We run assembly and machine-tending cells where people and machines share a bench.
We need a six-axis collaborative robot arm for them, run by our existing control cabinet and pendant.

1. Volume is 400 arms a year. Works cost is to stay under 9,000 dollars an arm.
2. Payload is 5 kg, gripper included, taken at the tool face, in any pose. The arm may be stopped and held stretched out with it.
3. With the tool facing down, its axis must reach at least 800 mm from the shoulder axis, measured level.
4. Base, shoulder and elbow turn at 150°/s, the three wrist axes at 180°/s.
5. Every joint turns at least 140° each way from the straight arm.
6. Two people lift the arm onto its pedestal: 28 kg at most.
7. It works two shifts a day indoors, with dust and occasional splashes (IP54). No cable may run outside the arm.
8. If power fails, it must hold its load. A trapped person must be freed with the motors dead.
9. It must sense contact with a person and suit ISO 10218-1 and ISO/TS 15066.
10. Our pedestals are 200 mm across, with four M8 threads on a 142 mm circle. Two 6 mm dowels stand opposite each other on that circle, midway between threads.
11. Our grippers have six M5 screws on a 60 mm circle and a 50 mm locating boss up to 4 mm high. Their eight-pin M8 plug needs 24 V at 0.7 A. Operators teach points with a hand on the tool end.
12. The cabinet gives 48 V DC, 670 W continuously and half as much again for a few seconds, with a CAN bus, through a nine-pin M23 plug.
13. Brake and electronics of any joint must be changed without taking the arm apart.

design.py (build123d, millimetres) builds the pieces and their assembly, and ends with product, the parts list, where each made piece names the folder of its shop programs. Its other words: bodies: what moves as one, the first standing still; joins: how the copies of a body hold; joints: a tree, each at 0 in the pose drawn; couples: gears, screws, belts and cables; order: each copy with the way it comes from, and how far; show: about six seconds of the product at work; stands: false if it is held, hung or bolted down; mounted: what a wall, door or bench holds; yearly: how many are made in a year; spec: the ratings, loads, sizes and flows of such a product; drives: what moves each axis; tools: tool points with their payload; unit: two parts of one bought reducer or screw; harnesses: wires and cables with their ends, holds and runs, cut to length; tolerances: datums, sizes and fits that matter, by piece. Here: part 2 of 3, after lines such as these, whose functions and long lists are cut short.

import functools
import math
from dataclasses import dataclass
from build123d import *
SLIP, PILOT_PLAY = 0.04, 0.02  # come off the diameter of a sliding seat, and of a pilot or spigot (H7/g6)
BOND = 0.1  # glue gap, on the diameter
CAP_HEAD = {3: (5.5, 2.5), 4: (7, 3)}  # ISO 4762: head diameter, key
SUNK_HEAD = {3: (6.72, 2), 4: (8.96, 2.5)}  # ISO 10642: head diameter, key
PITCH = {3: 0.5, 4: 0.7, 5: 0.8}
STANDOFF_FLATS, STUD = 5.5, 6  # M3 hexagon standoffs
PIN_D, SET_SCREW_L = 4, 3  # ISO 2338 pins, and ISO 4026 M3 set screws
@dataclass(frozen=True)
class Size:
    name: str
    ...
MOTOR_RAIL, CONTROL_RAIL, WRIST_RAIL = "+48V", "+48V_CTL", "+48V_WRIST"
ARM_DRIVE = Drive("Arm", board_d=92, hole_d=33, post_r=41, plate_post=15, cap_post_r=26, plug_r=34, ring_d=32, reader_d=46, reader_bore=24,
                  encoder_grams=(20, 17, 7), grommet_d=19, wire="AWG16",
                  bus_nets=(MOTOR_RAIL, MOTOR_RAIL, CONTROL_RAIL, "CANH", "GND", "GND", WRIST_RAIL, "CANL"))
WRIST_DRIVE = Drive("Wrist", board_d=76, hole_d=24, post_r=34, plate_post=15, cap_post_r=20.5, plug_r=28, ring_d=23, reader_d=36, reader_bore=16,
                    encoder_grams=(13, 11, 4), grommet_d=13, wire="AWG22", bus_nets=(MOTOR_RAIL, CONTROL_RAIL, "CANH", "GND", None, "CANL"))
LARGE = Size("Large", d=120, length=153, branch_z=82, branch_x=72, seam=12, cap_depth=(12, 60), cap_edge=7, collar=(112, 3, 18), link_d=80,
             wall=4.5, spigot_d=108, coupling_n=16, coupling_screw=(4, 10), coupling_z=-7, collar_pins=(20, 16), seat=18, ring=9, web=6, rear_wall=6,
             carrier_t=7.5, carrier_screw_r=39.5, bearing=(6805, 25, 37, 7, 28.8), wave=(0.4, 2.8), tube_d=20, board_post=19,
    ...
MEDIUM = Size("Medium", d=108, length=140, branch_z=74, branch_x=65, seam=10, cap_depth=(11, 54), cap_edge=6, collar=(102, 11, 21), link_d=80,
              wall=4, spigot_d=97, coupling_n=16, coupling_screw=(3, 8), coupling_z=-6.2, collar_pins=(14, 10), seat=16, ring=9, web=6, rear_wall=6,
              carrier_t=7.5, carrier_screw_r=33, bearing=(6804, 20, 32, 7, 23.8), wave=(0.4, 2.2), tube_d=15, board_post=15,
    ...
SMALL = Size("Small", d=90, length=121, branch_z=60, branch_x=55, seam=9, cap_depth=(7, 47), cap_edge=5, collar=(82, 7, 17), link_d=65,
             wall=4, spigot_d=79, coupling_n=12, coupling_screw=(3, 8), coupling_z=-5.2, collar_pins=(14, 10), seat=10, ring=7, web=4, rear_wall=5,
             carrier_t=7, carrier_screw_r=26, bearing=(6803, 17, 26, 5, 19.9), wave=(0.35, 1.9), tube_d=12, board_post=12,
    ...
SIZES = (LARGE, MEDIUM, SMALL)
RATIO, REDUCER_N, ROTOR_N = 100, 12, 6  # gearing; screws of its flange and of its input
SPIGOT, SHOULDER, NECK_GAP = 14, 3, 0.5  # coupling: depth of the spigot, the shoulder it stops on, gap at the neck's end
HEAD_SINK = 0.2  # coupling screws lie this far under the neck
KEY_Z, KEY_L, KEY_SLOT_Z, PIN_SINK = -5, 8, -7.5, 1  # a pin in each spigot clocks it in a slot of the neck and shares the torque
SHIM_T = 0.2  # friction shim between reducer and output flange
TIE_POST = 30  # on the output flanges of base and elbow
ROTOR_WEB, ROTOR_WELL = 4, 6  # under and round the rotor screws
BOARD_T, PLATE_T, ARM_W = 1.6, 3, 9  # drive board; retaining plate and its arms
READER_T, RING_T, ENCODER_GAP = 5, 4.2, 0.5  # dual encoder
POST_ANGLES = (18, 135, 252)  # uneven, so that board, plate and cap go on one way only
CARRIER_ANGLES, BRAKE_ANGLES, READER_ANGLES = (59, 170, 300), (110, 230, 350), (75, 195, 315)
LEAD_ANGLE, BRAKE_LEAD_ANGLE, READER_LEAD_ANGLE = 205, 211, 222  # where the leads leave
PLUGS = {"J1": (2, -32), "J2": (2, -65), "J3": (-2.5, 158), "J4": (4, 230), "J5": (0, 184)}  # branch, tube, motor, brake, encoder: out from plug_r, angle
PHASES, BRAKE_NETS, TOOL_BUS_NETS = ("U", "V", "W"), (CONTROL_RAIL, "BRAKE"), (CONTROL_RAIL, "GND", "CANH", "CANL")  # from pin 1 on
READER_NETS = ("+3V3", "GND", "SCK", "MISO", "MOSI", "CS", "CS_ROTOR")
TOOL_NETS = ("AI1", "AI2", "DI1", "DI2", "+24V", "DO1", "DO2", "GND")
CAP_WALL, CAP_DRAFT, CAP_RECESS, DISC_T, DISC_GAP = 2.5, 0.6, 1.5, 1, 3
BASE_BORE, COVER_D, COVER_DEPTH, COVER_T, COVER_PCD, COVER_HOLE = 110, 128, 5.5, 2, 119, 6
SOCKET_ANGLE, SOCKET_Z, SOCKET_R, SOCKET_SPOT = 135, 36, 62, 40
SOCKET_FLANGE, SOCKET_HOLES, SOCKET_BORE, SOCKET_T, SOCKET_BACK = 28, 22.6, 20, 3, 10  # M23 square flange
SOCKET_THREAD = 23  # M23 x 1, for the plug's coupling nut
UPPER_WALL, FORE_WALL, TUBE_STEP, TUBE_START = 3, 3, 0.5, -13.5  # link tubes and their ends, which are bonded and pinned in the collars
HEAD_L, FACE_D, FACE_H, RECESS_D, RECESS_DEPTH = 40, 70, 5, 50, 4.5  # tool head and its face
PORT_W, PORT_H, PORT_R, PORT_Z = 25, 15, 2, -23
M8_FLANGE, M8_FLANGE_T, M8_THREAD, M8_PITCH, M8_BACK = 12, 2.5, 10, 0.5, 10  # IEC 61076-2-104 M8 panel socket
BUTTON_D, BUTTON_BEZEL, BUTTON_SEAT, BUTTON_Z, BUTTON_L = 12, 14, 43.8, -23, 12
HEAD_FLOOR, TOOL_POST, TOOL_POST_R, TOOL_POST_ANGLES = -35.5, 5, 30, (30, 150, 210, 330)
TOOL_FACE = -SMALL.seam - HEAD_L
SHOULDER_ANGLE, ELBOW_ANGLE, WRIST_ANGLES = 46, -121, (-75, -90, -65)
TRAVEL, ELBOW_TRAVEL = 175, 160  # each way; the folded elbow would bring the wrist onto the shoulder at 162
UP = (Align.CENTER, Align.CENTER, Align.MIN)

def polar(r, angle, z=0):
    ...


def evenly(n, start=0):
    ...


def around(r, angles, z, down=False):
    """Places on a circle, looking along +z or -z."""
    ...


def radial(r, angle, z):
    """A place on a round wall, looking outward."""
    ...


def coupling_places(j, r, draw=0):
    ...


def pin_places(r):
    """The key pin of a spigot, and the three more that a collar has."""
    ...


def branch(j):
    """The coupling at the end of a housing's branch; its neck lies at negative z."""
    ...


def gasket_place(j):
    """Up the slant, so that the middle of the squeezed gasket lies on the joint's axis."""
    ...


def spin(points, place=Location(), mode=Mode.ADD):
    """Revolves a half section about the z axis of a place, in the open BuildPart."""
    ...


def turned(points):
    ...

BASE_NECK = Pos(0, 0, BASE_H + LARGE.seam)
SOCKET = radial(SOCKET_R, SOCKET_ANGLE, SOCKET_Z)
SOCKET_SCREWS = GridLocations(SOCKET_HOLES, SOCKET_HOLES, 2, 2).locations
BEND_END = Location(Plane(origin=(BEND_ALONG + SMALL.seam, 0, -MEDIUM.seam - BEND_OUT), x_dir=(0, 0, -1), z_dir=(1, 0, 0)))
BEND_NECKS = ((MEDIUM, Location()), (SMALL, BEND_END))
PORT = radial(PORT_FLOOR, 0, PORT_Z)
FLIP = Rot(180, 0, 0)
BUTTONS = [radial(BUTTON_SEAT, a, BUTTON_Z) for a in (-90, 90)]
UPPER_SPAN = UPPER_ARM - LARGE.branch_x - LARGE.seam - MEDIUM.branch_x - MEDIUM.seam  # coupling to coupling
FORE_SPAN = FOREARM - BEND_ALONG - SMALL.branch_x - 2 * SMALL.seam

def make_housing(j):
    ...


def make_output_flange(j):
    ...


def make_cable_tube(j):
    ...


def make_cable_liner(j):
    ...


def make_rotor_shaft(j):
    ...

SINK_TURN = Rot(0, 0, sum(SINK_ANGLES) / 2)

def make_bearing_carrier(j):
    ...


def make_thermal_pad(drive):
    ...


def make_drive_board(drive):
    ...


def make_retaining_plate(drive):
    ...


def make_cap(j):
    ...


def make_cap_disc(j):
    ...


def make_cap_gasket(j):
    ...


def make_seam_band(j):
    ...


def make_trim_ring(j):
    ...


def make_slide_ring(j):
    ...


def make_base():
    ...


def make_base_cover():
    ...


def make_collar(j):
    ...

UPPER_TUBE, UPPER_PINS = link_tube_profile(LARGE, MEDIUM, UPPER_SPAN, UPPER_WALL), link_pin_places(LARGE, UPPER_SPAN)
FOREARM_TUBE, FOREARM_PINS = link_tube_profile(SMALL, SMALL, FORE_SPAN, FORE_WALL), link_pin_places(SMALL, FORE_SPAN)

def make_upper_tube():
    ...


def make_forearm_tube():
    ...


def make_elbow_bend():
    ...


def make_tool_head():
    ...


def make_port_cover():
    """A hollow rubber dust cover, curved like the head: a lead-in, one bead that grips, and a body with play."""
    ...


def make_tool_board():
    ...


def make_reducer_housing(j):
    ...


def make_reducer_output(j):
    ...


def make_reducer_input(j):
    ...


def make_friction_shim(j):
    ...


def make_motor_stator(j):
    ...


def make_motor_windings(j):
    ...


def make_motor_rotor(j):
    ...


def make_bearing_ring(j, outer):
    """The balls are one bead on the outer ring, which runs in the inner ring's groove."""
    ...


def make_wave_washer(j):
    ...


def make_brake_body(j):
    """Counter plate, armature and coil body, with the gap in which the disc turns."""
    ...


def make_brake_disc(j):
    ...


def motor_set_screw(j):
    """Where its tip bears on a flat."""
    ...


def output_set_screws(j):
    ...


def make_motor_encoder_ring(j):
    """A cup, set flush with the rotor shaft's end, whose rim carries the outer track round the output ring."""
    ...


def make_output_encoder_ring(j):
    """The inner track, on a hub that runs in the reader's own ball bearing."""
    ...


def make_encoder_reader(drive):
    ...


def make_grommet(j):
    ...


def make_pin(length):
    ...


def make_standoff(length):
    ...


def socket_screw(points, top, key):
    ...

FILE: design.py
@functools.cache
def make_cap_screw(m, length):
    (head, key), r = CAP_HEAD[m], m / 2
    return socket_screw([(0, -length), (r - 0.4, -length), (r, 0.4 - length), (r, 0), (head / 2, 0), (head / 2, m - 0.3), (head / 2 - 0.3, m), (0, m)], m, key)


@functools.cache
def make_sunk_screw(m, length):
    (head, key), r = SUNK_HEAD[m], m / 2
    return socket_screw([(0, -length), (r - 0.4, -length), (r, 0.4 - length), (r, r - head / 2), (head / 2, 0), (0, 0)], 0, key)


@functools.cache
def make_set_screw():
    return socket_screw([(0, -SET_SCREW_L), (1.15, -SET_SCREW_L), (1.5, 0.35 - SET_SCREW_L), (1.5, 0), (0, 0)], 0, 1.5)


def make_tool_socket():
    """Its flange seals on the port's floor; a tool's plug screws into its mouth."""
    flange, body, floor = M8_FLANGE / 2, M8_THREAD / 2, M8_FLANGE_T - 6
    with BuildPart() as socket:
        spin([(0, -M8_BACK), (body, -M8_BACK), (body, 0), (flange, 0), (flange, M8_FLANGE_T), (4, M8_FLANGE_T), (4, floor), (2.7, floor), (2.7, 2), (0, 2)])
        with Locations(*around(flange, (0, 180), 0)):  # spanner flats
            Box(1, M8_FLANGE, M8_FLANGE_T, align=UP, mode=Mode.SUBTRACT)
        with Locations(Pos(0, 0, 2), *around(1.7, evenly(len(TOOL_NETS) - 1), 2)):
            Hole(0.35, 5)
    return socket.part


@functools.cache
def make_button():
    r, bezel = BUTTON_D / 2, BUTTON_BEZEL / 2
    return turned([(0, -BUTTON_L), (r - 1, -BUTTON_L), (r - 1, 3 - BUTTON_L), (r, 3 - BUTTON_L), (r, 0), (bezel, 0), (bezel, 0.6), (5.2, 1.6), (4.6, 1.6),
                   (4.6, 1.2), (3.4, 1.2), (3.4, 2.4, 0.4), (0, 2.4)])


def make_base_socket():
    with BuildPart() as socket:
        with BuildSketch():
            RectangleRounded(SOCKET_FLANGE, SOCKET_FLANGE, 3)
        extrude(amount=SOCKET_T)
        spin([(0, -SOCKET_BACK), (9.9, -SOCKET_BACK), (9.9, 0), (10.8, 0), (10.8, 10), (SOCKET_THREAD / 2, 10), (SOCKET_THREAD / 2, 20),
              (9.5, 20), (9.5, 8), (0, 8)])
        with Locations(*around(6, evenly(8), 8)):
            Cylinder(0.5, 9, align=UP)
        with Locations((0, 0, 8)):
            Cylinder(1, 10, align=UP)
        with Locations(*SOCKET_SCREWS):
            Hole(1.6)
    return socket.part


# ---------------------------------------------------------------- the arm in its pose
HOUSING_1 = BASE_NECK * Rot(0, 0, 180)
HOUSING_2 = HOUSING_1 * branch(LARGE) * Rot(0, 0, SHOULDER_ANGLE)
UPPER_START = HOUSING_2 * branch(LARGE)
UPPER_END = UPPER_START * Pos(0, 0, UPPER_SPAN) * FLIP
HOUSING_3 = UPPER_END * branch(MEDIUM).inverse()
BEND = HOUSING_3 * Rot(0, 0, 180 + ELBOW_ANGLE)
FORE_START = BEND * BEND_END
FORE_END = FORE_START * Pos(0, 0, FORE_SPAN) * FLIP
HOUSING_4 = FORE_END * branch(SMALL).inverse()
HOUSING_5 = HOUSING_4 * Rot(0, 0, WRIST_ANGLES[0]) * branch(SMALL).inverse()
HOUSING_6 = HOUSING_5 * Rot(0, 0, WRIST_ANGLES[1]) * branch(SMALL).inverse()
HEAD = HOUSING_6 * Rot(0, 0, WRIST_ANGLES[2])


@dataclass(eq=False)
class Module:
    """One joint of the arm: where its housing and its output lie, and the links that they belong to."""
    name: str
    size: Size
    housing: Location
    output: Location
    housing_link: str
    output_link: str
    angle: float
    speed: float
    travel: float = TRAVEL

    def copies(self, part, n=1):
        before = n * [m for m in MODULES if m.size is self.size].index(self)
        return [f"{self.size.name} {part}-{before + k + 1}" for k in range(n)]

    def copy(self, part):
        return self.copies(part)[0]

    def drive_copy(self, part):
        return f"{self.size.drive.name} {part}-{[m for m in MODULES if m.size.drive is self.size.drive].index(self) + 1}"


MODULES = J1, J2, J3, J4, J5, J6 = (
    Module("base", LARGE, HOUSING_1, BASE_NECK, "shoulder link", "foot", 0, 150),
    Module("shoulder", LARGE, HOUSING_2, HOUSING_1 * branch(LARGE), "upper arm", "shoulder link", SHOULDER_ANGLE, 150),
    Module("elbow", MEDIUM, HOUSING_3, BEND, "upper arm", "forearm", ELBOW_ANGLE, 150, ELBOW_TRAVEL),
    Module("wrist 1", SMALL, HOUSING_4, HOUSING_5 * branch(SMALL), "forearm", "wrist link 1", WRIST_ANGLES[0], 180),
    Module("wrist 2", SMALL, HOUSING_5, HOUSING_6 * branch(SMALL), "wrist link 1", "wrist link 2", WRIST_ANGLES[1], 180),
    Module("wrist 3", SMALL, HOUSING_6, HEAD, "wrist link 2", "tool link", WRIST_ANGLES[2], 180))

# The ten seams from the base out: size, place, and the link that the neck belongs to.
SEAMS = [(LARGE, J1.output, "foot"), (LARGE, J2.output, "shoulder link"), (LARGE, UPPER_START, "upper arm"), (MEDIUM, UPPER_END, "upper arm"),
         (MEDIUM, J3.output, "forearm"), (SMALL, FORE_START, "forearm"), (SMALL, FORE_END, "forearm"), (SMALL, J4.output, "wrist link 1"),
         (SMALL, J5.output, "wrist link 2"), (SMALL, J6.output, "tool link")]
# The four collars: size, place, copy, and the tube in it.
COLLARS = [(LARGE, UPPER_START, 1, "Upper tube-1"), (MEDIUM, UPPER_END, 1, "Upper tube-1"), (SMALL, FORE_START, 1, "Forearm tube-1"), (SMALL, FORE_END, 2, "Forearm tube-1")]
TIED = (J1, J3)  # their outputs open into rooms with nothing else to tie the wires to
HERE = (Location(),)


def in_housings(j, piece, places=HERE):
    return [m.housing * place * piece for m in MODULES if m.size is j for place in places]


def on_outputs(j, piece, places=HERE):
    return [m.output * place * piece for m in MODULES if m.size is j for place in places]


def at_seams(j, piece, places=HERE):
    return [seam * place * piece for size, seam, _ in SEAMS if size is j for place in places]


def on_collars(j, piece, places=HERE):
    return [collar * place * piece for size, collar, _, _ in COLLARS if size is j for place in places]


def under_caps(drive, piece, level, turn=Location()):
    return [m.housing * Pos(0, 0, getattr(m.size, level)) * turn * piece for m in MODULES if m.size.drive is drive]


def at_z(z):
    return [Pos(0, 0, z)]


def reducer_screws(j):
    return in_housings(j, make_cap_screw(*j.reducer.screw), around(j.reducer.pcd / 2, evenly(REDUCER_N, 15), j.seat - j.reducer.flange_t, down=True))


def output_screws(j):
    return on_outputs(j, make_cap_screw(*j.reducer.out_screw), around(j.reducer.out_pcd / 2, evenly(j.reducer.out_n), j.out_face - j.web, down=True))


def rotor_screws(j):
    return in_housings(j, make_cap_screw(3, 8), around(j.reducer.in_pcd / 2, evenly(ROTOR_N), j.in_face + ROTOR_WEB))


def carrier_screws(j):
    return in_housings(j, make_cap_screw(3, 12), around(j.carrier_screw_r, CARRIER_ANGLES, j.carrier_top))


def brake_screws(j):
    return in_housings(j, make_cap_screw(3, j.brake.screw), around(j.brake.pcd / 2, BRAKE_ANGLES, j.brake_z + j.brake.grip))


def cover_screws(j):
    """Three each for encoder reader, retaining plate and cap."""
    drive = j.drive
    return in_housings(j, make_cap_screw(3, 6), around(drive.reader_d / 2 - 3, READER_ANGLES, j.plate_top) + around(drive.post_r, POST_ANGLES, j.plate_top)
                       + around(drive.cap_post_r, POST_ANGLES, j.plate_top + 2))


def coupling_screws(j):
    return at_seams(j, make_sunk_screw(*j.coupling_screw), coupling_places(j, j.neck_r - HEAD_SINK))


def standoffs(j, length, z):
    return in_housings(j, make_standoff(length), around(j.drive.post_r, POST_ANGLES, z))


def set_screws(j):
    return in_housings(j, make_set_screw(), [tip * Pos(0, 0, SET_SCREW_L) for tip in (motor_set_screw(j), *output_set_screws(j))])


def flange_keys(j):
    return on_outputs(j, make_pin(KEY_L), pin_places(j.neck_r - PIN_SINK - KEY_L)[:1])


def collar_keys(j):
    return on_collars(j, make_pin(j.collar_pins[0]), pin_places(j.neck_r - PIN_SINK - j.collar_pins[0])[:1])


def collar_pins(j):
    return on_collars(j, make_pin(j.collar_pins[1]), pin_places(j.spigot_d / 2 - PIN_SINK - j.collar_pins[1])[1:])


if __name__ == "__main__":
    assembly = Compound(children=[
        Location() * make_base(),  # Base-1
        Pos(0, 0, COVER_DEPTH - COVER_T) * make_base_cover(),  # Base cover-1
        *[place * make_cap_screw(3, 6) for place in around(COVER_PCD / 2, evenly(4, 30), COVER_DEPTH - COVER_T, down=True)],  # Base cover screw
        SOCKET * make_base_socket(),  # Base socket-1
        *[SOCKET * place * Pos(0, 0, SOCKET_T) * make_cap_screw(3, 8) for place in SOCKET_SCREWS],  # Socket screw

        *in_housings(LARGE, make_housing(LARGE)),  # Large housing
        *in_housings(LARGE, make_cap(LARGE)),  # Large cap
        *in_housings(LARGE, make_cap_disc(LARGE), at_z(LARGE.length - CAP_RECESS)),  # Large cap disc
        *in_housings(LARGE, make_cap_gasket(LARGE), [gasket_place(LARGE)]),  # Large cap gasket
        *in_housings(LARGE, make_reducer_housing(LARGE)),  # Large reducer housing
        *on_outputs(LARGE, make_reducer_output(LARGE)),  # Large reducer output
        *in_housings(LARGE, make_reducer_input(LARGE)),  # Large reducer input
        *in_housings(LARGE, make_slide_ring(LARGE)),  # Large slide ring
        *on_outputs(LARGE, make_output_flange(LARGE)),  # Large output flange
        *on_outputs(LARGE, make_cable_tube(LARGE)),  # Large cable tube
        *on_outputs(LARGE, make_cable_liner(LARGE), at_z(LARGE.hub_end)),  # Large cable liner
        *on_outputs(LARGE, make_friction_shim(LARGE)),  # Large friction shim
        *flange_keys(LARGE),  # Large flange key pin
        *in_housings(LARGE, make_motor_stator(LARGE)),  # Large motor stator
        *in_housings(LARGE, make_motor_windings(LARGE)),  # Large motor windings
        *in_housings(LARGE, make_motor_rotor(LARGE)),  # Large motor rotor
        *in_housings(LARGE, make_rotor_shaft(LARGE)),  # Large rotor shaft
        *in_housings(LARGE, make_bearing_ring(LARGE, False), at_z(LARGE.wall_z)),  # Large bearing inner ring
        *in_housings(LARGE, make_bearing_ring(LARGE, True), at_z(LARGE.wall_z)),  # Large bearing outer ring
        *in_housings(LARGE, make_wave_washer(LARGE), at_z(LARGE.wall_z + LARGE.bearing[3])),  # Large wave washer
        *in_housings(LARGE, make_bearing_carrier(LARGE)),  # Large bearing carrier
        *in_housings(LARGE, make_brake_body(LARGE), at_z(LARGE.brake_z)),  # Large brake body
        *in_housings(LARGE, make_brake_disc(LARGE), at_z(LARGE.brake_z + 1.6)),  # Large brake disc
        *in_housings(LARGE, make_motor_encoder_ring(LARGE)),  # Large motor encoder ring
        *in_housings(LARGE, make_output_encoder_ring(LARGE)),  # Large output encoder ring
        *set_screws(LARGE),  # Large set screw
        *in_housings(LARGE, make_grommet(LARGE), at_z(LARGE.plate_z)),  # Large grommet
        *standoffs(LARGE, LARGE.board_post, LARGE.carrier_top),  # Large board standoff
        *standoffs(LARGE, LARGE.drive.plate_post, LARGE.board_top),  # Large plate standoff
        *reducer_screws(LARGE),  # Large reducer screw
        *output_screws(LARGE),  # Large output screw
        *rotor_screws(LARGE),  # Large rotor screw
        *carrier_screws(LARGE),  # Large carrier screw
        *brake_screws(LARGE),  # Large brake screw
        *cover_screws(LARGE),  # Large cover screw
        *coupling_screws(LARGE),  # Large coupling screw
        *at_seams(LARGE, make_seam_band(LARGE)),  # Large seam band
        *at_seams(LARGE, make_trim_ring(LARGE)),  # Large trim ring
        *on_collars(LARGE, make_collar(LARGE)),  # Large collar
        *collar_keys(LARGE),  # Large collar key pin
        *collar_pins(LARGE),  # Large collar pin

        *in_housings(MEDIUM, make_housing(MEDIUM)),  # Medium housing
        *in_housings(MEDIUM, make_cap(MEDIUM)),  # Medium cap
        *in_housings(MEDIUM, make_cap_disc(MEDIUM), at_z(MEDIUM.length - CAP_RECESS)),  # Medium cap disc
        *in_housings(MEDIUM, make_cap_gasket(MEDIUM), [gasket_place(MEDIUM)]),  # Medium cap gasket
        *in_housings(MEDIUM, make_reducer_housing(MEDIUM)),  # Medium reducer housing
        *on_outputs(MEDIUM, make_reducer_output(MEDIUM)),  # Medium reducer output
        *in_housings(MEDIUM, make_reducer_input(MEDIUM)),  # Medium reducer input
        *in_housings(MEDIUM, make_slide_ring(MEDIUM)),  # Medium slide ring
        *on_outputs(MEDIUM, make_output_flange(MEDIUM)),  # Medium output flange
        *on_outputs(MEDIUM, make_cable_tube(MEDIUM)),  # Medium cable tube
        *on_outputs(MEDIUM, make_cable_liner(MEDIUM), at_z(MEDIUM.hub_end)),  # Medium cable liner
        *on_outputs(MEDIUM, make_friction_shim(MEDIUM)),  # Medium friction shim
        *flange_keys(MEDIUM),  # Medium flange key pin
        *in_housings(MEDIUM, make_motor_stator(MEDIUM)),  # Medium motor stator
        *in_housings(MEDIUM, make_motor_windings(MEDIUM)),  # Medium motor windings
        *in_housings(MEDIUM, make_motor_rotor(MEDIUM)),  # Medium motor rotor
        *in_housings(MEDIUM, make_rotor_shaft(MEDIUM)),  # Medium rotor shaft
        *in_housings(MEDIUM, make_bearing_ring(MEDIUM, False), at_z(MEDIUM.wall_z)),  # Medium bearing inner ring
        *in_housings(MEDIUM, make_bearing_ring(MEDIUM, True), at_z(MEDIUM.wall_z)),  # Medium bearing outer ring
        *in_housings(MEDIUM, make_wave_washer(MEDIUM), at_z(MEDIUM.wall_z + MEDIUM.bearing[3])),  # Medium wave washer
        *in_housings(MEDIUM, make_bearing_carrier(MEDIUM)),  # Medium bearing carrier
        *in_housings(MEDIUM, make_brake_body(MEDIUM), at_z(MEDIUM.brake_z)),  # Medium brake body
        *in_housings(MEDIUM, make_brake_disc(MEDIUM), at_z(MEDIUM.brake_z + 1.6)),  # Medium brake disc
        *in_housings(MEDIUM, make_motor_encoder_ring(MEDIUM)),  # Medium motor encoder ring
        *in_housings(MEDIUM, make_output_encoder_ring(MEDIUM)),  # Medium output encoder ring
        *set_screws(MEDIUM),  # Medium set screw
        *in_housings(MEDIUM, make_grommet(MEDIUM), at_z(MEDIUM.plate_z)),  # Medium grommet
        *standoffs(MEDIUM, MEDIUM.board_post, MEDIUM.carrier_top),  # Medium board standoff
        *standoffs(MEDIUM, MEDIUM.drive.plate_post, MEDIUM.board_top),  # Medium plate standoff
        *reducer_screws(MEDIUM),  # Medium reducer screw
        *output_screws(MEDIUM),  # Medium output screw
        *rotor_screws(MEDIUM),  # Medium rotor screw
        *carrier_screws(MEDIUM),  # Medium carrier screw
        *brake_screws(MEDIUM),  # Medium brake screw
        *cover_screws(MEDIUM),  # Medium cover screw
        *coupling_screws(MEDIUM),  # Medium coupling screw
        *at_seams(MEDIUM, make_seam_band(MEDIUM)),  # Medium seam band
        *at_seams(MEDIUM, make_trim_ring(MEDIUM)),  # Medium trim ring
        *on_collars(MEDIUM, make_collar(MEDIUM)),  # Medium collar
        *collar_keys(MEDIUM),  # Medium collar key pin
        *collar_pins(MEDIUM),  # Medium collar pin

        *in_housings(SMALL, make_housing(SMALL)),  # Small housing
        *in_housings(SMALL, make_cap(SMALL)),  # Small cap
        *in_housings(SMALL, make_cap_disc(SMALL), at_z(SMALL.length - CAP_RECESS)),  # Small cap disc
        *in_housings(SMALL, make_cap_gasket(SMALL), [gasket_place(SMALL)]),  # Small cap gasket
        *in_housings(SMALL, make_reducer_housing(SMALL)),  # Small reducer housing
        *on_outputs(SMALL, make_reducer_output(SMALL)),  # Small reducer output
        *in_housings(SMALL, make_reducer_input(SMALL)),  # Small reducer input
        *in_housings(SMALL, make_slide_ring(SMALL)),  # Small slide ring
        *on_outputs(SMALL, make_output_flange(SMALL)),  # Small output flange
        *on_outputs(SMALL, make_cable_tube(SMALL)),  # Small cable tube
        *on_outputs(SMALL, make_cable_liner(SMALL), at_z(SMALL.hub_end)),  # Small cable liner
        *on_outputs(SMALL, make_friction_shim(SMALL)),  # Small friction shim
        *flange_keys(SMALL),  # Small flange key pin
        *in_housings(SMALL, make_motor_stator(SMALL)),  # Small motor stator
        *in_housings(SMALL, make_motor_windings(SMALL)),  # Small motor windings
        *in_housings(SMALL, make_motor_rotor(SMALL)),  # Small motor rotor
        *in_housings(SMALL, make_rotor_shaft(SMALL)),  # Small rotor shaft
        *in_housings(SMALL, make_bearing_ring(SMALL, False), at_z(SMALL.wall_z)),  # Small bearing inner ring
        *in_housings(SMALL, make_bearing_ring(SMALL, True), at_z(SMALL.wall_z)),  # Small bearing outer ring
        *in_housings(SMALL, make_wave_washer(SMALL), at_z(SMALL.wall_z + SMALL.bearing[3])),  # Small wave washer
        *in_housings(SMALL, make_bearing_carrier(SMALL)),  # Small bearing carrier
        *in_housings(SMALL, make_brake_body(SMALL), at_z(SMALL.brake_z)),  # Small brake body
        *in_housings(SMALL, make_brake_disc(SMALL), at_z(SMALL.brake_z + 1.6)),  # Small brake disc
        *in_housings(SMALL, make_motor_encoder_ring(SMALL)),  # Small motor encoder ring
        *in_housings(SMALL, make_output_encoder_ring(SMALL)),  # Small output encoder ring
        *set_screws(SMALL),  # Small set screw
        *in_housings(SMALL, make_grommet(SMALL), at_z(SMALL.plate_z)),  # Small grommet
        *standoffs(SMALL, SMALL.board_post, SMALL.carrier_top),  # Small board standoff
        *standoffs(SMALL, SMALL.drive.plate_post, SMALL.board_top),  # Small plate standoff
        *reducer_screws(SMALL),  # Small reducer screw
        *output_screws(SMALL),  # Small output screw
        *rotor_screws(SMALL),  # Small rotor screw
        *carrier_screws(SMALL),  # Small carrier screw
        *brake_screws(SMALL),  # Small brake screw
        *cover_screws(SMALL),  # Small cover screw
        *coupling_screws(SMALL),  # Small coupling screw
        *at_seams(SMALL, make_seam_band(SMALL)),  # Small seam band
        *at_seams(SMALL, make_trim_ring(SMALL)),  # Small trim ring
        *on_collars(SMALL, make_collar(SMALL)),  # Small collar
        *collar_keys(SMALL),  # Small collar key pin
        *collar_pins(SMALL),  # Small collar pin

        *under_caps(ARM_DRIVE, make_drive_board(ARM_DRIVE), "board_z"),  # Arm drive board
        *under_caps(ARM_DRIVE, make_retaining_plate(ARM_DRIVE), "plate_z"),  # Arm retaining plate
        *under_caps(ARM_DRIVE, make_encoder_reader(ARM_DRIVE), "plate_z"),  # Arm encoder reader
        *under_caps(ARM_DRIVE, make_thermal_pad(ARM_DRIVE), "pad_z", SINK_TURN),  # Arm thermal pad

        *under_caps(WRIST_DRIVE, make_drive_board(WRIST_DRIVE), "board_z"),  # Wrist drive board
        *under_caps(WRIST_DRIVE, make_retaining_plate(WRIST_DRIVE), "plate_z"),  # Wrist retaining plate
        *under_caps(WRIST_DRIVE, make_encoder_reader(WRIST_DRIVE), "plate_z"),  # Wrist encoder reader
        *under_caps(WRIST_DRIVE, make_thermal_pad(WRIST_DRIVE), "pad_z", SINK_TURN),  # Wrist thermal pad

        UPPER_START * make_upper_tube(),  # Upper tube-1
        BEND * make_elbow_bend(),  # Elbow bend-1
        FORE_START * make_forearm_tube(),  # Forearm tube-1
        *[m.output * Pos(m.size.tie_r, 0, -SPIGOT) * FLIP * make_standoff(TIE_POST) for m in TIED],  # Tie post
        HEAD * make_tool_head(),  # Tool head-1
        HEAD * PORT * make_tool_socket(),  # Tool socket-1
        HEAD * make_port_cover(),  # Port cover-1
        *[HEAD * place * make_button() for place in BUTTONS],  # Button
        *[HEAD * place * make_standoff(TOOL_POST) for place in around(TOOL_POST_R, TOOL_POST_ANGLES, HEAD_FLOOR)],  # Tool board standoff
        HEAD * Pos(0, 0, HEAD_FLOOR + TOOL_POST) * make_tool_board(),  # Tool board-1
        *[HEAD * place * make_cap_screw(3, 5) for place in around(TOOL_POST_R, TOOL_POST_ANGLES, HEAD_FLOOR + TOOL_POST + BOARD_T)],  # Tool board screw
    ])

# ---------------------------------------------------------------- list of pieces
YELLOW, BLACK = "#eead22 paint", "#262628 paint"


def made(name, material, finish):
    return {name: {"folder": name.lower().replace(" ", "_"), "material": material, "finish": finish}}


def bought(name, what, material, finish, grams, **more):
    return {name: {"bought": what, "material": material, "finish": finish, "grams": grams, **more}}


def point(place, at=(0, 0, 0)):
    return [round(v, 3) for v in (place * Pos(*at)).position]


def way(place, along=(0, 0, 1)):
    return [round(v, 6) for v in (place * Pos(*along)).position - place.position]


def thread(place, d, z0, z1, male=False, pitch=None):
    return {"male": male, "d": d, "pitch": pitch or PITCH[d], "from": point(place, (0, 0, z0)), "to": point(place, (0, 0, z1))}


def tapped(places, d, depth):
    return [thread(place, d, 0, -depth) for place in places]


def locked_screw(m, length, standard="ISO4762", grade=""):
    """The whole arm shakes; a nylon patch locks a screw and, unlike a liquid, leaves the ABS caps whole."""
    return {"bought": f"{standard} M{m}x{length}{grade} with nylon patch"}


def standoff(name, length):
    """Its stud is set with thread lock, which cures before the cap goes on."""
    return bought(name, f"brass standoff M3 x {length}, male-female, stud {STUD}, hexagon {STANDOFF_FLATS}", "brass", "brass", round(0.2 * length + 0.23, 2),
                  threads=[thread(Location(), 3, 0, -STUD, male=True), *tapped(at_z(length), 3, min(STUD, length - 1))])


def encoder_name(drive):
    return f"dual inductive encoder {drive.reader_d}, two rings and a reader with ball bearing, hollow shaft, absolute 17 and 19 bit, SPI, 3.3 V"


def joint_pieces(j):
    n, g, m, b = j.name, j.reducer, j.motor, j.brake
    reducer = f"strain wave reducer, hollow unit {g.size}, {RATIO} to 1, {g.rated} N m, bore {g.bore}, with crossed roller bearing"
    motor = f"frameless torque motor {m.d} x {m.stack}, bore {m.bore}, {m.torque} N m, 48 V, wound for 3000 rpm"
    brake = f"slim spring-applied brake {b.torque} N m, 48 V {b.watts} W, bore {j.bearing[1]}, {b.d} x {b.length}"
    screws = {"reducer": g.screw, "rotor": (3, 8), "carrier": (3, 12), "brake": (3, b.screw), "cover": (3, 6)}
    return {
        **made(f"{n} housing", "aluminium A356", YELLOW),
        **made(f"{n} cap", "ABS", "#202022 plastic"),
        **made(f"{n} cap disc", "PC", "#19191b plastic"),
        **made(f"{n} cap gasket", "foam", "black rubber"),
        **made(f"{n} seam band", "rubber EPDM", "black rubber"),
        **made(f"{n} trim ring", "aluminium 6061-T6", "polished aluminium"),
        **made(f"{n} slide ring", "PTFE", "white plastic"),
        **made(f"{n} output flange", "aluminium 7075-T6", "aluminium"),
        **made(f"{n} cable tube", "stainless steel 304", "stainless steel"),
        **made(f"{n} cable liner", "acetal (POM)", "white plastic"),
        **made(f"{n} rotor shaft", "steel C45", "blackened steel"),
        **made(f"{n} bearing carrier", "aluminium 6061-T6", "aluminium"),
        **made(f"{n} collar", "aluminium 6061-T6", BLACK),
        **bought(f"{n} reducer housing", reducer, "alloy steel", "grey steel", g.grams[0]),
        **bought(f"{n} reducer output", reducer, "bearing steel", "bright steel", g.grams[1],
                 threads=tapped(around(g.out_pcd / 2, evenly(g.out_n), j.out_face, down=True), g.out_screw[0], 2 * g.out_screw[0])),
        **bought(f"{n} reducer input", reducer, "alloy steel", "bright steel", g.grams[2], threads=tapped(around(g.in_pcd / 2, evenly(ROTOR_N), j.in_face), 3, 5)),
        **bought(f"{n} motor stator", motor, "laminated silicon steel", "steel", m.grams[0]),
        **bought(f"{n} motor windings", motor, "copper, potted", "copper", m.grams[1]),
        **bought(f"{n} motor rotor", motor, "steel ring with neodymium magnets", "nickel", m.grams[2]),
        **bought(f"{n} brake body", brake, "mild steel S235", "zinc steel", b.grams[0]),
        **bought(f"{n} brake disc", brake, "steel disc with linings", "black linings", b.grams[1]),
        **bought(f"{n} motor encoder ring", encoder_name(j.drive), "aluminium with a copper track", "black anodised", j.drive.encoder_grams[1],
                 threads=[thread(motor_set_screw(j), 3, (j.drive.hole_d - j.flats) / 2 - 1, 0)]),
        **bought(f"{n} output encoder ring", encoder_name(j.drive), "aluminium with a copper track", "black anodised", j.drive.encoder_grams[2],
                 threads=[thread(tip, 3, (j.drive.ring_d - j.tube_d) / 2, 0) for tip in output_set_screws(j)]),
        **bought(f"{n} friction shim", f"diamond-coated friction shim {SHIM_T} for the output of a size {g.size} gear", "spring steel", "nickel", g.out_pcd / 20),
        **bought(f"{n} wave washer", f"wave spring washer for bearing {j.bearing[0]}, {j.bearing[2] - 0.6} x {j.bearing[2] - 4.6} x {j.wave[0]}, free height {j.wave[1]}, 40 N",
                 "spring steel", "bright steel", 0.5, flexible=True),
        **bought(f"{n} grommet", f"split rubber grommet for a {j.drive.grommet_d} mm hole and a {j.bundle} mm cable, {PLATE_T} mm panel", "rubber", "black rubber",
                 round(j.drive.grommet_d ** 2 / 200, 1)),
        **standoff(f"{n} board standoff", j.board_post), **standoff(f"{n} plate standoff", j.drive.plate_post),
        **{f"{n} {name} pin": {"bought": f"ISO2338 {PIN_D}x{length}"} for name, length in zip(("flange key", "collar key", "collar"), (KEY_L, *j.collar_pins))},
        **{f"{n} bearing {side} ring": {"bought": f"BEARING {j.bearing[0]}"} for side in ("inner", "outer")},
        **{f"{n} {name} screw": locked_screw(*size) for name, size in screws.items()},
        f"{n} output screw": locked_screw(*g.out_screw, grade=" 12.9"),  # M4 tightened to 4.5 N m, M3 to 2
        f"{n} set screw": locked_screw(3, SET_SCREW_L, "ISO4026"),
        f"{n} coupling screw": locked_screw(*j.coupling_screw, "ISO10642")}


def drive_pieces(drive):
    n = drive.name
    return {
        **made(f"{n} drive board", "FR4", "green"),
        **made(f"{n} retaining plate", "stainless steel 304", "stainless steel"),
        **made(f"{n} thermal pad", "silicone", "grey rubber"),
        **bought(f"{n} encoder reader", encoder_name(drive), "aluminium case, glass-epoxy board", "black plastic", drive.encoder_grams[0],
                 threads=tapped(around(drive.reader_d / 2 - 3, READER_ANGLES, 0), 3, READER_T))}


BUTTON = "panel push button 12 mm, short body, momentary, ring-lit 3.3 V, with panel seal and leads"
PIECES = {
    **joint_pieces(LARGE), **joint_pieces(MEDIUM), **joint_pieces(SMALL), **drive_pieces(ARM_DRIVE), **drive_pieces(WRIST_DRIVE),
    **made("Base", "aluminium A356", "aluminium"),
    **made("Base cover", "aluminium 5052-H32", "aluminium"),
    **made("Upper tube", "aluminium 6061-T6", BLACK),
    **made("Forearm tube", "aluminium 6061-T6", BLACK),
    **made("Elbow bend", "aluminium A356", YELLOW),
    **made("Tool head", "aluminium 6061-T6", "aluminium"),
    **made("Port cover", "rubber EPDM", "black rubber"),
    **made("Tool board", "FR4", "green"),
    **bought("Base socket", "circular connector M23, 9 pins, panel socket with square flange and flange seal, 8 A a pin, 20 A earth pin bonded to the shell", "brass", "nickel", 55),
    **bought("Tool socket", "circular connector M8, 8 pins, sealed panel socket with leads, 30 V 1.5 A", "brass", "nickel", 6,
             threads=[thread(Location(), M8_THREAD, 0, -M8_BACK, male=True, pitch=M8_PITCH)]),
    **bought("Button", BUTTON, "stainless steel", "stainless steel", 7, threads=[thread(Location(), BUTTON_D, 0, 3 - BUTTON_L, male=True, pitch=0.75)]),
    "Base cover screw": locked_screw(3, 6), "Socket screw": locked_screw(3, 8), "Tool board screw": locked_screw(3, 5),
    **standoff("Tool board standoff", TOOL_POST), **standoff("Tie post", TIE_POST)}


# ---------------------------------------------------------------- links, joins and joints
def several(name, n, before=0):
    return [f"{name}-{before + k + 1}" for k in range(n)]


def seam_copies(k):
    """The screws, the band and the trim ring of a seam."""
    j = SEAMS[k][0]
    before = sum(size is j for size, _, _ in SEAMS[:k])
    return several(f"{j.name} coupling screw", j.coupling_n, before * j.coupling_n), f"{j.name} seam band-{before + 1}", f"{j.name} trim ring-{before + 1}"


def collar_copies(j, copy):
    """A collar and its four pins."""
    return [f"{j.name} collar-{copy}", f"{j.name} collar key pin-{copy}", *several(f"{j.name} collar pin", 3, 3 * (copy - 1))]


def link_copies(tube):
    return [tube, *(name for j, _, copy, inside in COLLARS if inside == tube for name in collar_copies(j, copy))]


def tie_posts(m):
    return [f"Tie post-{TIED.index(m) + 1}"] if m in TIED else []


def bodies():
    links = {"foot": ["Base-1", "Base cover-1", "Base socket-1", *several("Base cover screw", 4), *several("Socket screw", 4)],
             "shoulder link": [], "upper arm": link_copies("Upper tube-1"),
             "forearm": ["Elbow bend-1", *link_copies("Forearm tube-1")], "wrist link 1": [], "wrist link 2": [],
             "tool link": ["Tool head-1", "Tool socket-1", "Port cover-1", "Tool board-1", *several("Button", 2),
                           *several("Tool board standoff", 4), *several("Tool board screw", 4)]}
    for m in MODULES:
        single = ("housing", "cap", "cap disc", "cap gasket", "reducer housing", "slide ring", "motor stator", "motor windings", "bearing outer ring",
                  "wave washer", "bearing carrier", "brake body", "grommet")
        counted = {"board standoff": 3, "plate standoff": 3, "reducer screw": REDUCER_N, "carrier screw": 3, "brake screw": 3, "cover screw": 9}
        links[m.housing_link] += [*map(m.copy, single), *(c for part, n in counted.items() for c in m.copies(part, n)),
                                  *map(m.drive_copy, ("drive board", "thermal pad", "retaining plate", "encoder reader"))]
        links[m.output_link] += [*map(m.copy, ("reducer output", "friction shim", "output flange", "flange key pin", "cable tube", "cable liner", "output encoder ring")),
                                 *m.copies("output screw", m.size.reducer.out_n), *m.copies("set screw", 3)[1:], *tie_posts(m)]
        links[f"{m.name} rotor"] = [*map(m.copy, ("reducer input", "rotor shaft", "motor rotor", "bearing inner ring", "brake disc", "motor encoder ring")),
                                    *m.copies("rotor screw", ROTOR_N), m.copies("set screw", 3)[0]]
    for k, (_, _, link) in enumerate(SEAMS):
        screws, band, trim = seam_copies(k)
        links[link] += [*screws, band, trim]
    return links


def joint_joins(m):
    """What is bonded is changed as one; everything else of a joint comes apart by screws."""
    glued = (("motor stator", "housing"), ("motor rotor", "rotor shaft"), ("cable tube", "output flange"), ("cap disc", "cap"), ("cap gasket", "housing"))
    return [*([m.copy(a), m.copy(b), "glue"] for a, b in glued), [m.drive_copy("thermal pad"), m.copy("bearing carrier"), "glue"],
            [m.copy("bearing inner ring"), m.copy("rotor shaft"), "press"], [m.copy("flange key pin"), m.copy("output flange"), "press"]]


def collar_joins(j, copy, tube):
    collar, *pins = collar_copies(j, copy)
    return [[collar, tube, "glue"], *([pin, collar, "press"] for pin in pins)]


def hinges(m):
    """The joint, whose travel the controller limits, and its motor."""
    on, moves = (m.output_link, m.housing_link) if m in (J1, J2) else (m.housing_link, m.output_link)
    hinge = {"type": "hinge", "at": point(m.housing, (0, 0, m.size.out_face + 8)), "axis": way(m.housing)}
    return [{"name": m.name, "on": on, "moves": moves, "range": [-m.travel - m.angle, m.travel - m.angle], **hinge},
            {"name": f"{m.name} rotor", "on": m.housing_link, "moves": f"{m.name} rotor", **hinge}]


# ---------------------------------------------------------------- order of assembly
def put(copies, place, sign=1, travel=30):
    """A step: the copies come from the +z or -z side of a place."""
    return {"put": copies if isinstance(copies, list) else [copies], "from": way(place, (0, 0, sign)), "travel": travel}


def group(name, first, *steps):
    return {"group": name, "steps": [{"put": first if isinstance(first, list) else [first]}, *steps]}


def build_joint(m):
    """Motor and reducer go in from the output end, brake and electronics from the cap end."""
    # The bearing is pressed on by its inner ring with the reducer's input propped, and the rotor enters the stator on guide rods
    # The cable tube's bond cures in a jig that holds the tube's far end within 0.03 of the axis of the flange's pilot
    j, c, n, screws, grubs = m.size, m.copy, m.name, m.copies("cover screw", 9), m.copies("set screw", 3)
    front = lambda copies: put(copies, m.housing, -1, j.length)
    back = lambda copies: put(copies, m.housing, 1, j.length)
    return group(
        n, c("housing"), front([c("motor stator"), c("motor windings")]),
        group(f"{n} gear", [c("reducer housing"), c("reducer output"), c("reducer input")], back(c("rotor shaft")), back(m.copies("rotor screw", ROTOR_N)),
              back(c("motor rotor")), back([c("bearing inner ring"), c("bearing outer ring")])),
        front(f"@{n} gear"), front(m.copies("reducer screw", REDUCER_N)), front(c("slide ring")),
        back(c("wave washer")), back(c("bearing carrier")), back(m.copies("carrier screw", 3)),
        back([c("brake body"), c("brake disc")]), back(m.copies("brake screw", 3)),
        group(f"{n} output", c("output flange"), put(c("flange key pin"), m.output * pin_places(1)[0]), back(c("cable liner")), back(c("cable tube"))),
        front(c("friction shim")), front(f"@{n} output"), front(m.copies("output screw", j.reducer.out_n)), *map(front, tie_posts(m)),
        back(m.copies("board standoff", 3)), back(m.drive_copy("thermal pad")), back(m.drive_copy("drive board")), back(m.copies("plate standoff", 3)),
        group(f"{n} motor ring", c("motor encoder ring"), put(grubs[0], m.housing * motor_set_screw(j))), back(f"@{n} motor ring"),
        group(f"{n} encoder", m.drive_copy("retaining plate"), front([m.drive_copy("encoder reader"), c("output encoder ring")]), back(screws[:3]),
              *(put(grub, m.housing * tip) for grub, tip in zip(grubs[1:], output_set_screws(j)))),
        back(f"@{n} encoder"), back(screws[3:6]), back(c("grommet")))


def build_link(name, tube):
    """The pins go in while the glue is wet."""
    steps = []
    for j, place, copy, inside in COLLARS:
        if inside == tube:
            collar, *pins = collar_copies(j, copy)
            steps += [put(collar, place, -1, 40), *(put(pin, place * hole) for pin, hole in zip(pins, pin_places(1)))]
    return group(name, tube, *steps)


def trim(k):
    """The bright ring goes on its neck before the seam is mated."""
    return put(seam_copies(k)[2], SEAMS[k][1])


def trimmed(steps, *seams):
    return {**steps, "steps": [*steps["steps"], *map(trim, seams)]}


def close_seam(k):
    """The radial screws, tightened crosswise (M4 to 3 N m, M3 to 1.3), and the band stretched over them."""
    # The band is slipped on behind the neck before the seam is mated, and only rolled into place here
    (j, seam, _), (screws, band, _) = SEAMS[k], seam_copies(k)
    return [*(put(screw, seam * place, 1, 15) for screw, place in zip(screws, coupling_places(j, j.neck_r))), put(band, seam, -1, j.seam)]


def close_cap(m):
    return [put(copies, m.housing, 1, 70) for copies in (m.copy("cap gasket"), m.copy("cap"), m.copies("cover screw", 9)[6:], m.copy("cap disc"))]


ORDER = [
    {"put": ["Base-1"]}, put("Base socket-1", SOCKET), put(several("Socket screw", 4), SOCKET), trim(0),
    trimmed(build_joint(J1), 1), put("@base", J1.output, 1, 60), *close_seam(0),
    put("Base cover-1", Location(), -1), put(several("Base cover screw", 4), Location(), -1),
    trimmed(build_joint(J2), 2), put("@shoulder", J2.output), *close_seam(1),
    build_link("upper link", "Upper tube-1"), put("@upper link", UPPER_START), *close_seam(2),
    trimmed(build_joint(J3), 3), put("@elbow", UPPER_END, -1), *close_seam(3),
    trimmed(group("bend", "Elbow bend-1"), 4, 5), put("@bend", BEND, -1, 60), *close_seam(4),
    build_link("forearm link", "Forearm tube-1"), put("@forearm link", FORE_START), *close_seam(5),
    trimmed(build_joint(J4), 6), put("@wrist 1", FORE_END, -1), *close_seam(6),
    trimmed(build_joint(J5), 7), put("@wrist 2", J4.output, -1), *close_seam(7),
    trimmed(build_joint(J6), 8), put("@wrist 3", J5.output, -1), *close_seam(8),
    group("tool head", "Tool head-1", put(several("Tool board standoff", 4), HEAD, 1, 50), put("Tool board-1", HEAD, 1, 50), put(several("Tool board screw", 4), HEAD, 1, 50),
          *(put(f"Button-{k + 1}", HEAD * place) for k, place in enumerate(BUTTONS)), put("Tool socket-1", HEAD * PORT), put("Port cover-1", HEAD * PORT), trim(9)),
    put("@tool head", HEAD, -1), *close_seam(9),
    *(step for m in MODULES for step in close_cap(m))]
# Last, each joint is set to its marks and its encoder zeroed; the arm is then measured, and its true lengths and angles are stored in the base's drive.


# ---------------------------------------------------------------- wiring
# Supply: 48 V of protective extra-low voltage, 14 A without end and 21 A for seconds, from the cabinet through the base socket, whose earth pin bonds the base.
#   Motor rail: 12.6 A on two AWG18 pairs up to the elbow, each fused with 7 A in the cabinet; a 5 A fuse on the elbow's board guards the AWG22 pair of the wrist.
#   Control rail: 1.4 A on AWG24, fused with 2 A in the cabinet. It alone feeds brakes, gate drivers and controllers, so that no motor can keep them alive.
#   Both rails and the twisted CAN pair run from board to board; the tool board ends the bus with 120 ohm.
#   In the hollow shafts the wires lie loose, so that each twists by itself, over the whole way from the grommet to a tie in the next link.
#   That tie is closed with the joint on its zero marks, so that the twist is the same both ways.
# On each drive board: 12 V, 1 A for the gate drivers and 3.3 V, 2 A for controller and encoders, from two step-down converters.
#   Motor: three 100 V half bridges at 40 kHz, plug J3. Brake: 48 V, 0.17 A at most, low-side switch with a 24 V clamp, plug J4; it closes without current.
#   That switch has a 12 V gate driver, which the controller or the service button turns on.
#   Motor and output encoders: 3.3 V and SPI, plug J5.
# On the tool board, behind a 1 A fuse: 24 V, 0.8 A, two outputs, two inputs and two analogue inputs for the tool socket on J2; buttons and their lights on J3 and J4.
#   Each output sinks 0.4 A through a low-side switch, whose gate driver takes 12 V from a linear regulator on the 24 V rail.
# Stop: at the pendant's button the drives brake the arm into the cabinet's shunt; after 0.5 s two relays cut both rails, so that gates go dead and brakes close.
#   To free someone, the cabinet switches on the control rail alone: the motors stay dead, and the pendant, or a service button under each cap, opens one brake at a time.
# Cabinet, with supply, fuses, braking shunt and relays, and pendant are units of their own and are left out
COLOURS = {MOTOR_RAIL: "red", CONTROL_RAIL: "orange", "GND": "black", "CANH": "yellow", "CANL": "green", "U": "brown", "V": "black", "W": "grey", "BRAKE": "blue",
           "+3V3": "orange", "SCK": "white", "MISO": "green", "MOSI": "yellow", "CS": "violet", "CS_ROTOR": "grey", "KEY1": "white", "KEY2": "white",
           "RING1": "blue", "RING2": "blue", "AI1": "white", "AI2": "brown", "DI1": "green", "DI2": "yellow", "+24V": "red", "DO1": "violet", "DO2": "blue"}
BUS_AMPS = ((12.6, 1.4), (12.6, 1.2), (8, 1), (3.3, 0.9), (3.3, 0.9), (2.2, 0.8), (1.1, 0.6), (0, 0.5))  # motor and control rail in each wire set, from the base out
CAN_PAIR = "AWG26 twisted pair"  # CANH and CANL round each other, 20 mm a turn, up to the plugs; no jacket, so that it bends and twists as freely as the other wires
ELBOW_SET, TOOL_SET = 3, 7  # the sets in which the plugs change
PLUG_TOP, RISE, TIE_Z, TAPE_Z = 18, 6, 6, 60  # power plugs above a board, and the wires' turn above them; ties above a board; tape inside a link
TIE_LEAN = 40  # the wires pass a board's tie on a slant, down and out toward the branch


def button_nets(k):
    return f"KEY{k}", "GND", f"RING{k}", "GND"


def on_board(m, ref, **more):
    return {"board": m.drive_copy("drive board"), "ref": ref, **more}


def bus_plug(m, ref, **more):
    contacts = {"amps": 8.5} if m.size.drive is ARM_DRIVE else {}  # Micro-Fit contacts for AWG18
    return on_board(m, ref, fitted_in_place=ref == "J2", keyed="J1 and J2 are joined pin for pin, so either plug works in either", **contacts, **more)


def above_plug(m, ref, height=PLUG_TOP):
    return point(m.housing, polar(*m.size.drive.plug(ref), m.size.board_top + height + RISE))


def flying_leads(name, after, unit, start, run, plug, nets, wire, amps):
    """The leads that a unit comes with, and their plug."""
    return {"name": name, "after": after, "ends": {"unit": {"on": unit, "by": "lead", "at": point(start), "out": way(start), "row": way(start, (0, 1, 0))}, "plug": plug},
            "runs": [{"via": ["unit", *run, "plug"], "cover": "twisted"}],
            "wires": [[net, f"unit.{pin}", f"plug.{pin}", f"{wire} {COLOURS[net]}", amps] for pin, net in enumerate(nets, 1)]}


def joint_leads(m):
    j, after, (motor, brake, reader) = m.size, f"@{m.name} encoder", m.size.leads
    at = lambda r, angle, z: point(m.housing, polar(r, angle, z))
    notch, top = j.drive.board_d / 2 - 3, j.board_top
    winding = m.housing * Rot(0, 0, LEAD_ANGLE) * Pos(j.lead_r, 0, j.winding_end)
    return [
        flying_leads(f"{m.name} motor", after, m.copy("motor windings"), winding,
                     [motor, at(notch, LEAD_ANGLE - 3, top), at(notch - 2, LEAD_ANGLE - 12, top + PLUG_TOP + RISE), above_plug(m, "J3")],
                     on_board(m, "J3", fitted_in_place=True), PHASES, f"{j.drive.wire} PTFE", j.motor.amps),
        flying_leads(f"{m.name} brake", after, m.copy("brake body"), m.housing * radial(j.brake.d / 2, BRAKE_LEAD_ANGLE, j.brake_z + j.brake.length - 4),
                     [brake, at(notch + 1, BRAKE_LEAD_ANGLE, top), at(notch, BRAKE_LEAD_ANGLE + 4, top + 7 + RISE), above_plug(m, "J4", 7)],
                     on_board(m, "J4"), BRAKE_NETS, "AWG26 PTFE", round(j.brake.watts / 48, 2)),
        flying_leads(f"{m.name} encoder", after, m.drive_copy("encoder reader"), m.housing * radial(j.drive.reader_d / 2, READER_LEAD_ANGLE, j.plate_z - READER_T / 2),
                     [reader, at(j.drive.reader_d / 2 + 7, READER_LEAD_ANGLE - 10, top + 8 + RISE), above_plug(m, "J5", 8)],
                     on_board(m, "J5"), READER_NETS, "AWG28 PTFE", 0.1)]


def grommet(m):
    return {"grommet": {"by": m.copy("grommet"), "at": point(m.housing, (0, 0, m.size.plate_z + PLATE_T / 2)), "along": way(m.housing), "after": m.copy("grommet")}}


def down_shaft(m):
    """From a board's plug in a bow to the grommet, and out through the liner."""
    j = m.size
    crest = point(m.housing, polar(j.drive.plug_r / 2, PLUGS["J2"][1], j.board_top + PLUG_TOP + RISE))
    return [j.bus[0], crest, "grommet", point(m.housing, (0, 0, j.hub_end))]


def post_tie(m):
    """On the tip of the post that turns with a joint's output."""
    j = m.size
    return {"tie": {"tie": tie_posts(m)[0], "at": point(m.output, (j.tie_r - (STANDOFF_FLATS + j.bundle + 1) / 2, 0, 4 - SPIGOT - TIE_POST)), "along": way(m.output)}}


def board_tie(m, name="tie", **more):
    """On the standoff beside the board's notch."""
    j = m.size
    post = m.housing * Rot(0, 0, POST_ANGLES[0]) * Pos(j.drive.post_r, 0, j.board_top + TIE_Z)
    bundle = LARGE.bundle if j.drive is ARM_DRIVE else j.bundle
    return {name: {"tie": m.copies("plate standoff", 3)[0], "at": point(post, (0, -(STANDOFF_FLATS + bundle + 2) / 2, 0)), "along": way(post * Rot(0, -TIE_LEAN, 0)), **more}}


def into_branch(m, tie="tie"):
    """From a board's plug over to the tie, and down past the notch to the axis of the branch."""
    j = m.size
    x = (j.drive.board_d / 2 + j.r - j.wall) / 2 - 1.5
    bow, notch, mouth = (point(m.housing, p) for p in ((j.drive.post_r - 2, -5, j.board_top + PLUG_TOP + RISE), (x - 2, 3, j.board_z - 3), (x + 3, 0, j.branch_z + 3)))
    return [j.bus[1], bow, tie, notch, mouth]


def bus_wires(k):
    """The wires of a set; the wrist takes its motor rail from the elbow's fused pin."""
    (motor, control), pairs = BUS_AMPS[k], 2 if k < ELBOW_SET else 1
    first = (ARM_DRIVE if k <= ELBOW_SET else WRIST_DRIVE).bus_nets
    last = first if k < ELBOW_SET else TOOL_BUS_NETS if k == TOOL_SET else WRIST_DRIVE.bus_nets
    power, data = "AWG18" if k < ELBOW_SET else "AWG22", (CAN_PAIR, 0.05)
    sizes = {MOTOR_RAIL: (power, motor / pairs), "GND": (power, (motor + control) / pairs), CONTROL_RAIL: ("AWG24", control), "CANH": data, "CANL": data}
    wires = []
    for pin, net in enumerate(last, 1):
        if net in sizes:
            source = WRIST_RAIL if (k, net) == (ELBOW_SET, MOTOR_RAIL) else net
            start = pin if first is last else first.index(source) + 1
            wires.append([net if source == net else f"{source}>{net}", f"last.{start}", f"next.{pin}", f"{sizes[net][0]} PTFE flex {COLOURS[net]}", round(sizes[net][1], 2)])
    return wires


def bus(k, name, after, first, run, holds, last, **cover):
    return {"name": name, "after": after, "ends": {"last": first, "next": last}, "holds": holds, "runs": [{"via": ["last", *run, "next"], **cover}], "wires": bus_wires(k)}


def bus_inward(k, m, first, lead, hold):
    """Base and shoulder are fed through their own shafts."""
    return bus(k, f"{m.name} bus", f"@{m.name} encoder", first, [*lead, *down_shaft(m)[::-1]], grommet(m) | hold, bus_plug(m, "J2"))


def bus_outward(k, m, last, lead, hold):
    """Elbow and wrists feed the next board through their shafts."""
    return bus(k, f"{m.name} bus", f"@{m.name} encoder", bus_plug(m, "J2"), [*down_shaft(m), *lead], grommet(m) | hold, last)


def wrist_bus(k, m, to):
    after = f"@{to.name}"
    return bus_outward(k, m, bus_plug(to, "J1", after=after), [175, *into_branch(to)[::-1]], board_tie(to, after=after))


def taped(tube, profile, bundle, *ends):
    """Cloth tape on the bore, a finger's length inside both ends of a link."""
    return {name: {"by": "tape", "on": tube, "at": point(end, (profile[0][0] - bundle / 2, 0, TAPE_Z)), "along": way(ends[0])}
            for name, end in zip(("near", "far"), ends)}


def inline(place, body, plug, sign, mate, **more):
    """Half of a plug pair, where the wires of a joint part from those of base or forearm."""
    return {"body": body, "by": plug, "at": point(place), "out": way(place, (0, 0, sign)), "row": way(place, (0, 1, 0)), "mates": mate, **more}


BASE_PAIR, ELBOW_PAIR = (SOCKET * Pos(0, 0, -SOCKET_R), "foot", "Mini-Fit 2x4"), (FORE_START * Pos(0, 0, -SPIGOT), "forearm", "Micro-Fit 2x3")
SOCKET_CUPS = {"on": "Base socket-1", "by": "solder", "at": point(SOCKET, (0, 0, -SOCKET_BACK)), "out": way(SOCKET, (0, 0, -1)),
               "pins": {str(pin): point(SOCKET, polar(6, a, -SOCKET_BACK)) for pin, a in enumerate(evenly(8), 1)}}
HARNESSES = [
    *(leads for m in MODULES for leads in joint_leads(m)),
    bus(0, "socket tail", "Base socket-1", SOCKET_CUPS, [45], {}, inline(*BASE_PAIR, 1, "base bus.last")),
    bus_inward(0, J1, inline(*BASE_PAIR, -1, "socket tail.next", after="@base"), [65, "tie", 190], post_tie(J1)),
    bus_inward(1, J2, bus_plug(J1, "J1", after="@shoulder"), [*into_branch(J1), 230], board_tie(J1, after="@shoulder")),
    bus(2, "upper arm bus", "Medium collar pin-3", bus_plug(J2, "J1", after="@upper link"),
        [*into_branch(J2), 150, "near", 135, "far", 150, *into_branch(J3, "far tie")[::-1]],
        taped("Upper tube-1", UPPER_TUBE, LARGE.bundle, UPPER_START, UPPER_END) | board_tie(J2, after="@upper link") | board_tie(J3, "far tie", after="@elbow"),
        bus_plug(J3, "J1", after="@elbow"), cover="ties"),
    bus_outward(ELBOW_SET, J3, inline(*ELBOW_PAIR, -1, "forearm bus.last", after="@bend"), [175, "tie", 70], post_tie(J3)),
    bus(4, "forearm bus", "Small collar pin-6", inline(*ELBOW_PAIR, 1, "elbow bus.next"), [110, "near", 145, "far", 135, *into_branch(J4)[::-1]],
        taped("Forearm tube-1", FOREARM_TUBE, SMALL.bundle, FORE_START, FORE_END) | board_tie(J4, after="@wrist 1"), bus_plug(J4, "J1", after="@wrist 1"), cover="ties"),
    wrist_bus(5, J4, J5), wrist_bus(6, J5, J6),
    bus_outward(TOOL_SET, J6, {"board": "Tool board-1", "ref": "J1"}, [178, point(HEAD, (3, 12, PORT_Z)), point(HEAD, (-7, 10, PORT_Z))], {}),
    flying_leads("tool socket", "Tool socket-1", "Tool socket-1", HEAD * PORT * Pos(0, 0, -M8_BACK) * FLIP, [30], {"board": "Tool board-1", "ref": "J2", "fitted_in_place": True},
                 TOOL_NETS, "AWG28 PTFE", 0.8),
    *(flying_leads(f"button {k}", f"Button-{k}", f"Button-{k}", HEAD * place * Pos(0, 0, -BUTTON_L) * FLIP, [28], {"board": "Tool board-1", "ref": f"J{k + 2}"},
                   button_nets(k), "AWG28 PTFE", 0.02) for k, place in enumerate(BUTTONS, 1))]

WRIST_PEAK = 34  # N m, limited by the drive's current
PAYLOAD = 5
REACH_DOWN = {"shoulder": -81, "elbow": 16, "wrist 1": 25, "wrist 2": 0}


def fit(d, z, size, place=Location(), **more):
    return {"at": point(place, (0, d / 2, z)), "size": size, **more}


def drawing(*features, datums=None):
    return {"general": "ISO 2768-mK", "features": list(features), **({"datums": [datums, features[0]["at"]]} if datums else {})}


def neck_fit(j, place=Location()):
    return fit(j.spigot_d, 2 - SPIGOT, "H7", place)


def joint_tolerances(j):
    """The seats that keep reducer, motor, bearing and encoder on one axis, and the couplings. Shafts are drawn with their play taken off."""
    g, bearing, spigot = j.reducer, j.wall_z + 2, fit(2 * j.spigot_r, 2 - SPIGOT, "js6")
    return {
        f"{j.name} housing": drawing(fit(g.body_d, j.seat + 3, "H7"), fit(2 * j.stator_r, j.stack_z + 2, "H7", position=0.03),
                                     fit(j.pilot_d, bearing, "H7", position=0.02), neck_fit(j, branch(j)), datums=[g.pcd / 2, 0, j.seat]),
        f"{j.name} bearing carrier": drawing(fit(j.pilot_d - PILOT_PLAY, bearing, "js6"), fit(j.bearing[2], bearing, "H7", position=0.02, ra=0.8),
                                             datums=[0, j.pilot_d / 2 + 3, j.carrier_z]),
        f"{j.name} rotor shaft": drawing(fit(g.in_d, j.in_face - 1, "H7"), fit(j.journal_d, bearing, [-0.009, 0], position=0.03, ra=0.4),
                                         fit(j.motor.bore - SLIP, j.stack_z, "js7", position=0.05), fit(j.bearing[1] - SLIP, j.board_z, "js7"),
                                         datums=[0, g.in_pcd / 2, j.in_face]),
        f"{j.name} output flange": drawing(fit(g.out_d, j.out_face + 0.5, "H7"), {**spigot, "position": 0.03}, fit(j.tube_d, j.out_face - 3, "H7", position=0.03),
                                           datums=[0, g.out_d / 2 - 2, j.out_face - SHIM_T]),
        f"{j.name} cable tube": drawing(fit(j.tube_d - SLIP, j.ring_z, "js6")),
        f"{j.name} collar": drawing(spigot, fit(j.link_d - 2 * TUBE_STEP, 5, "H8"))}


TOLERANCES = {
    **{name: sizes for j in SIZES for name, sizes in joint_tolerances(j).items()},
    **{name: drawing(*(fit(j.link_d - 2 * TUBE_STEP - BOND, z, "js8") for z in (5, span - 5)))
       for name, j, span in (("Upper tube", LARGE, UPPER_SPAN), ("Forearm tube", SMALL, FORE_SPAN))},
    "Base": drawing(neck_fit(LARGE, BASE_NECK)),
    "Elbow bend": drawing(*(neck_fit(j, place) for j, place in BEND_NECKS)),
    "Tool head": drawing(neck_fit(SMALL), fit(RECESS_D, TOOL_FACE + 2, "H7")),
    "together": [["Large collar", "Upper tube"], ["Medium collar", "Upper tube"], ["Small collar", "Forearm tube"]]}
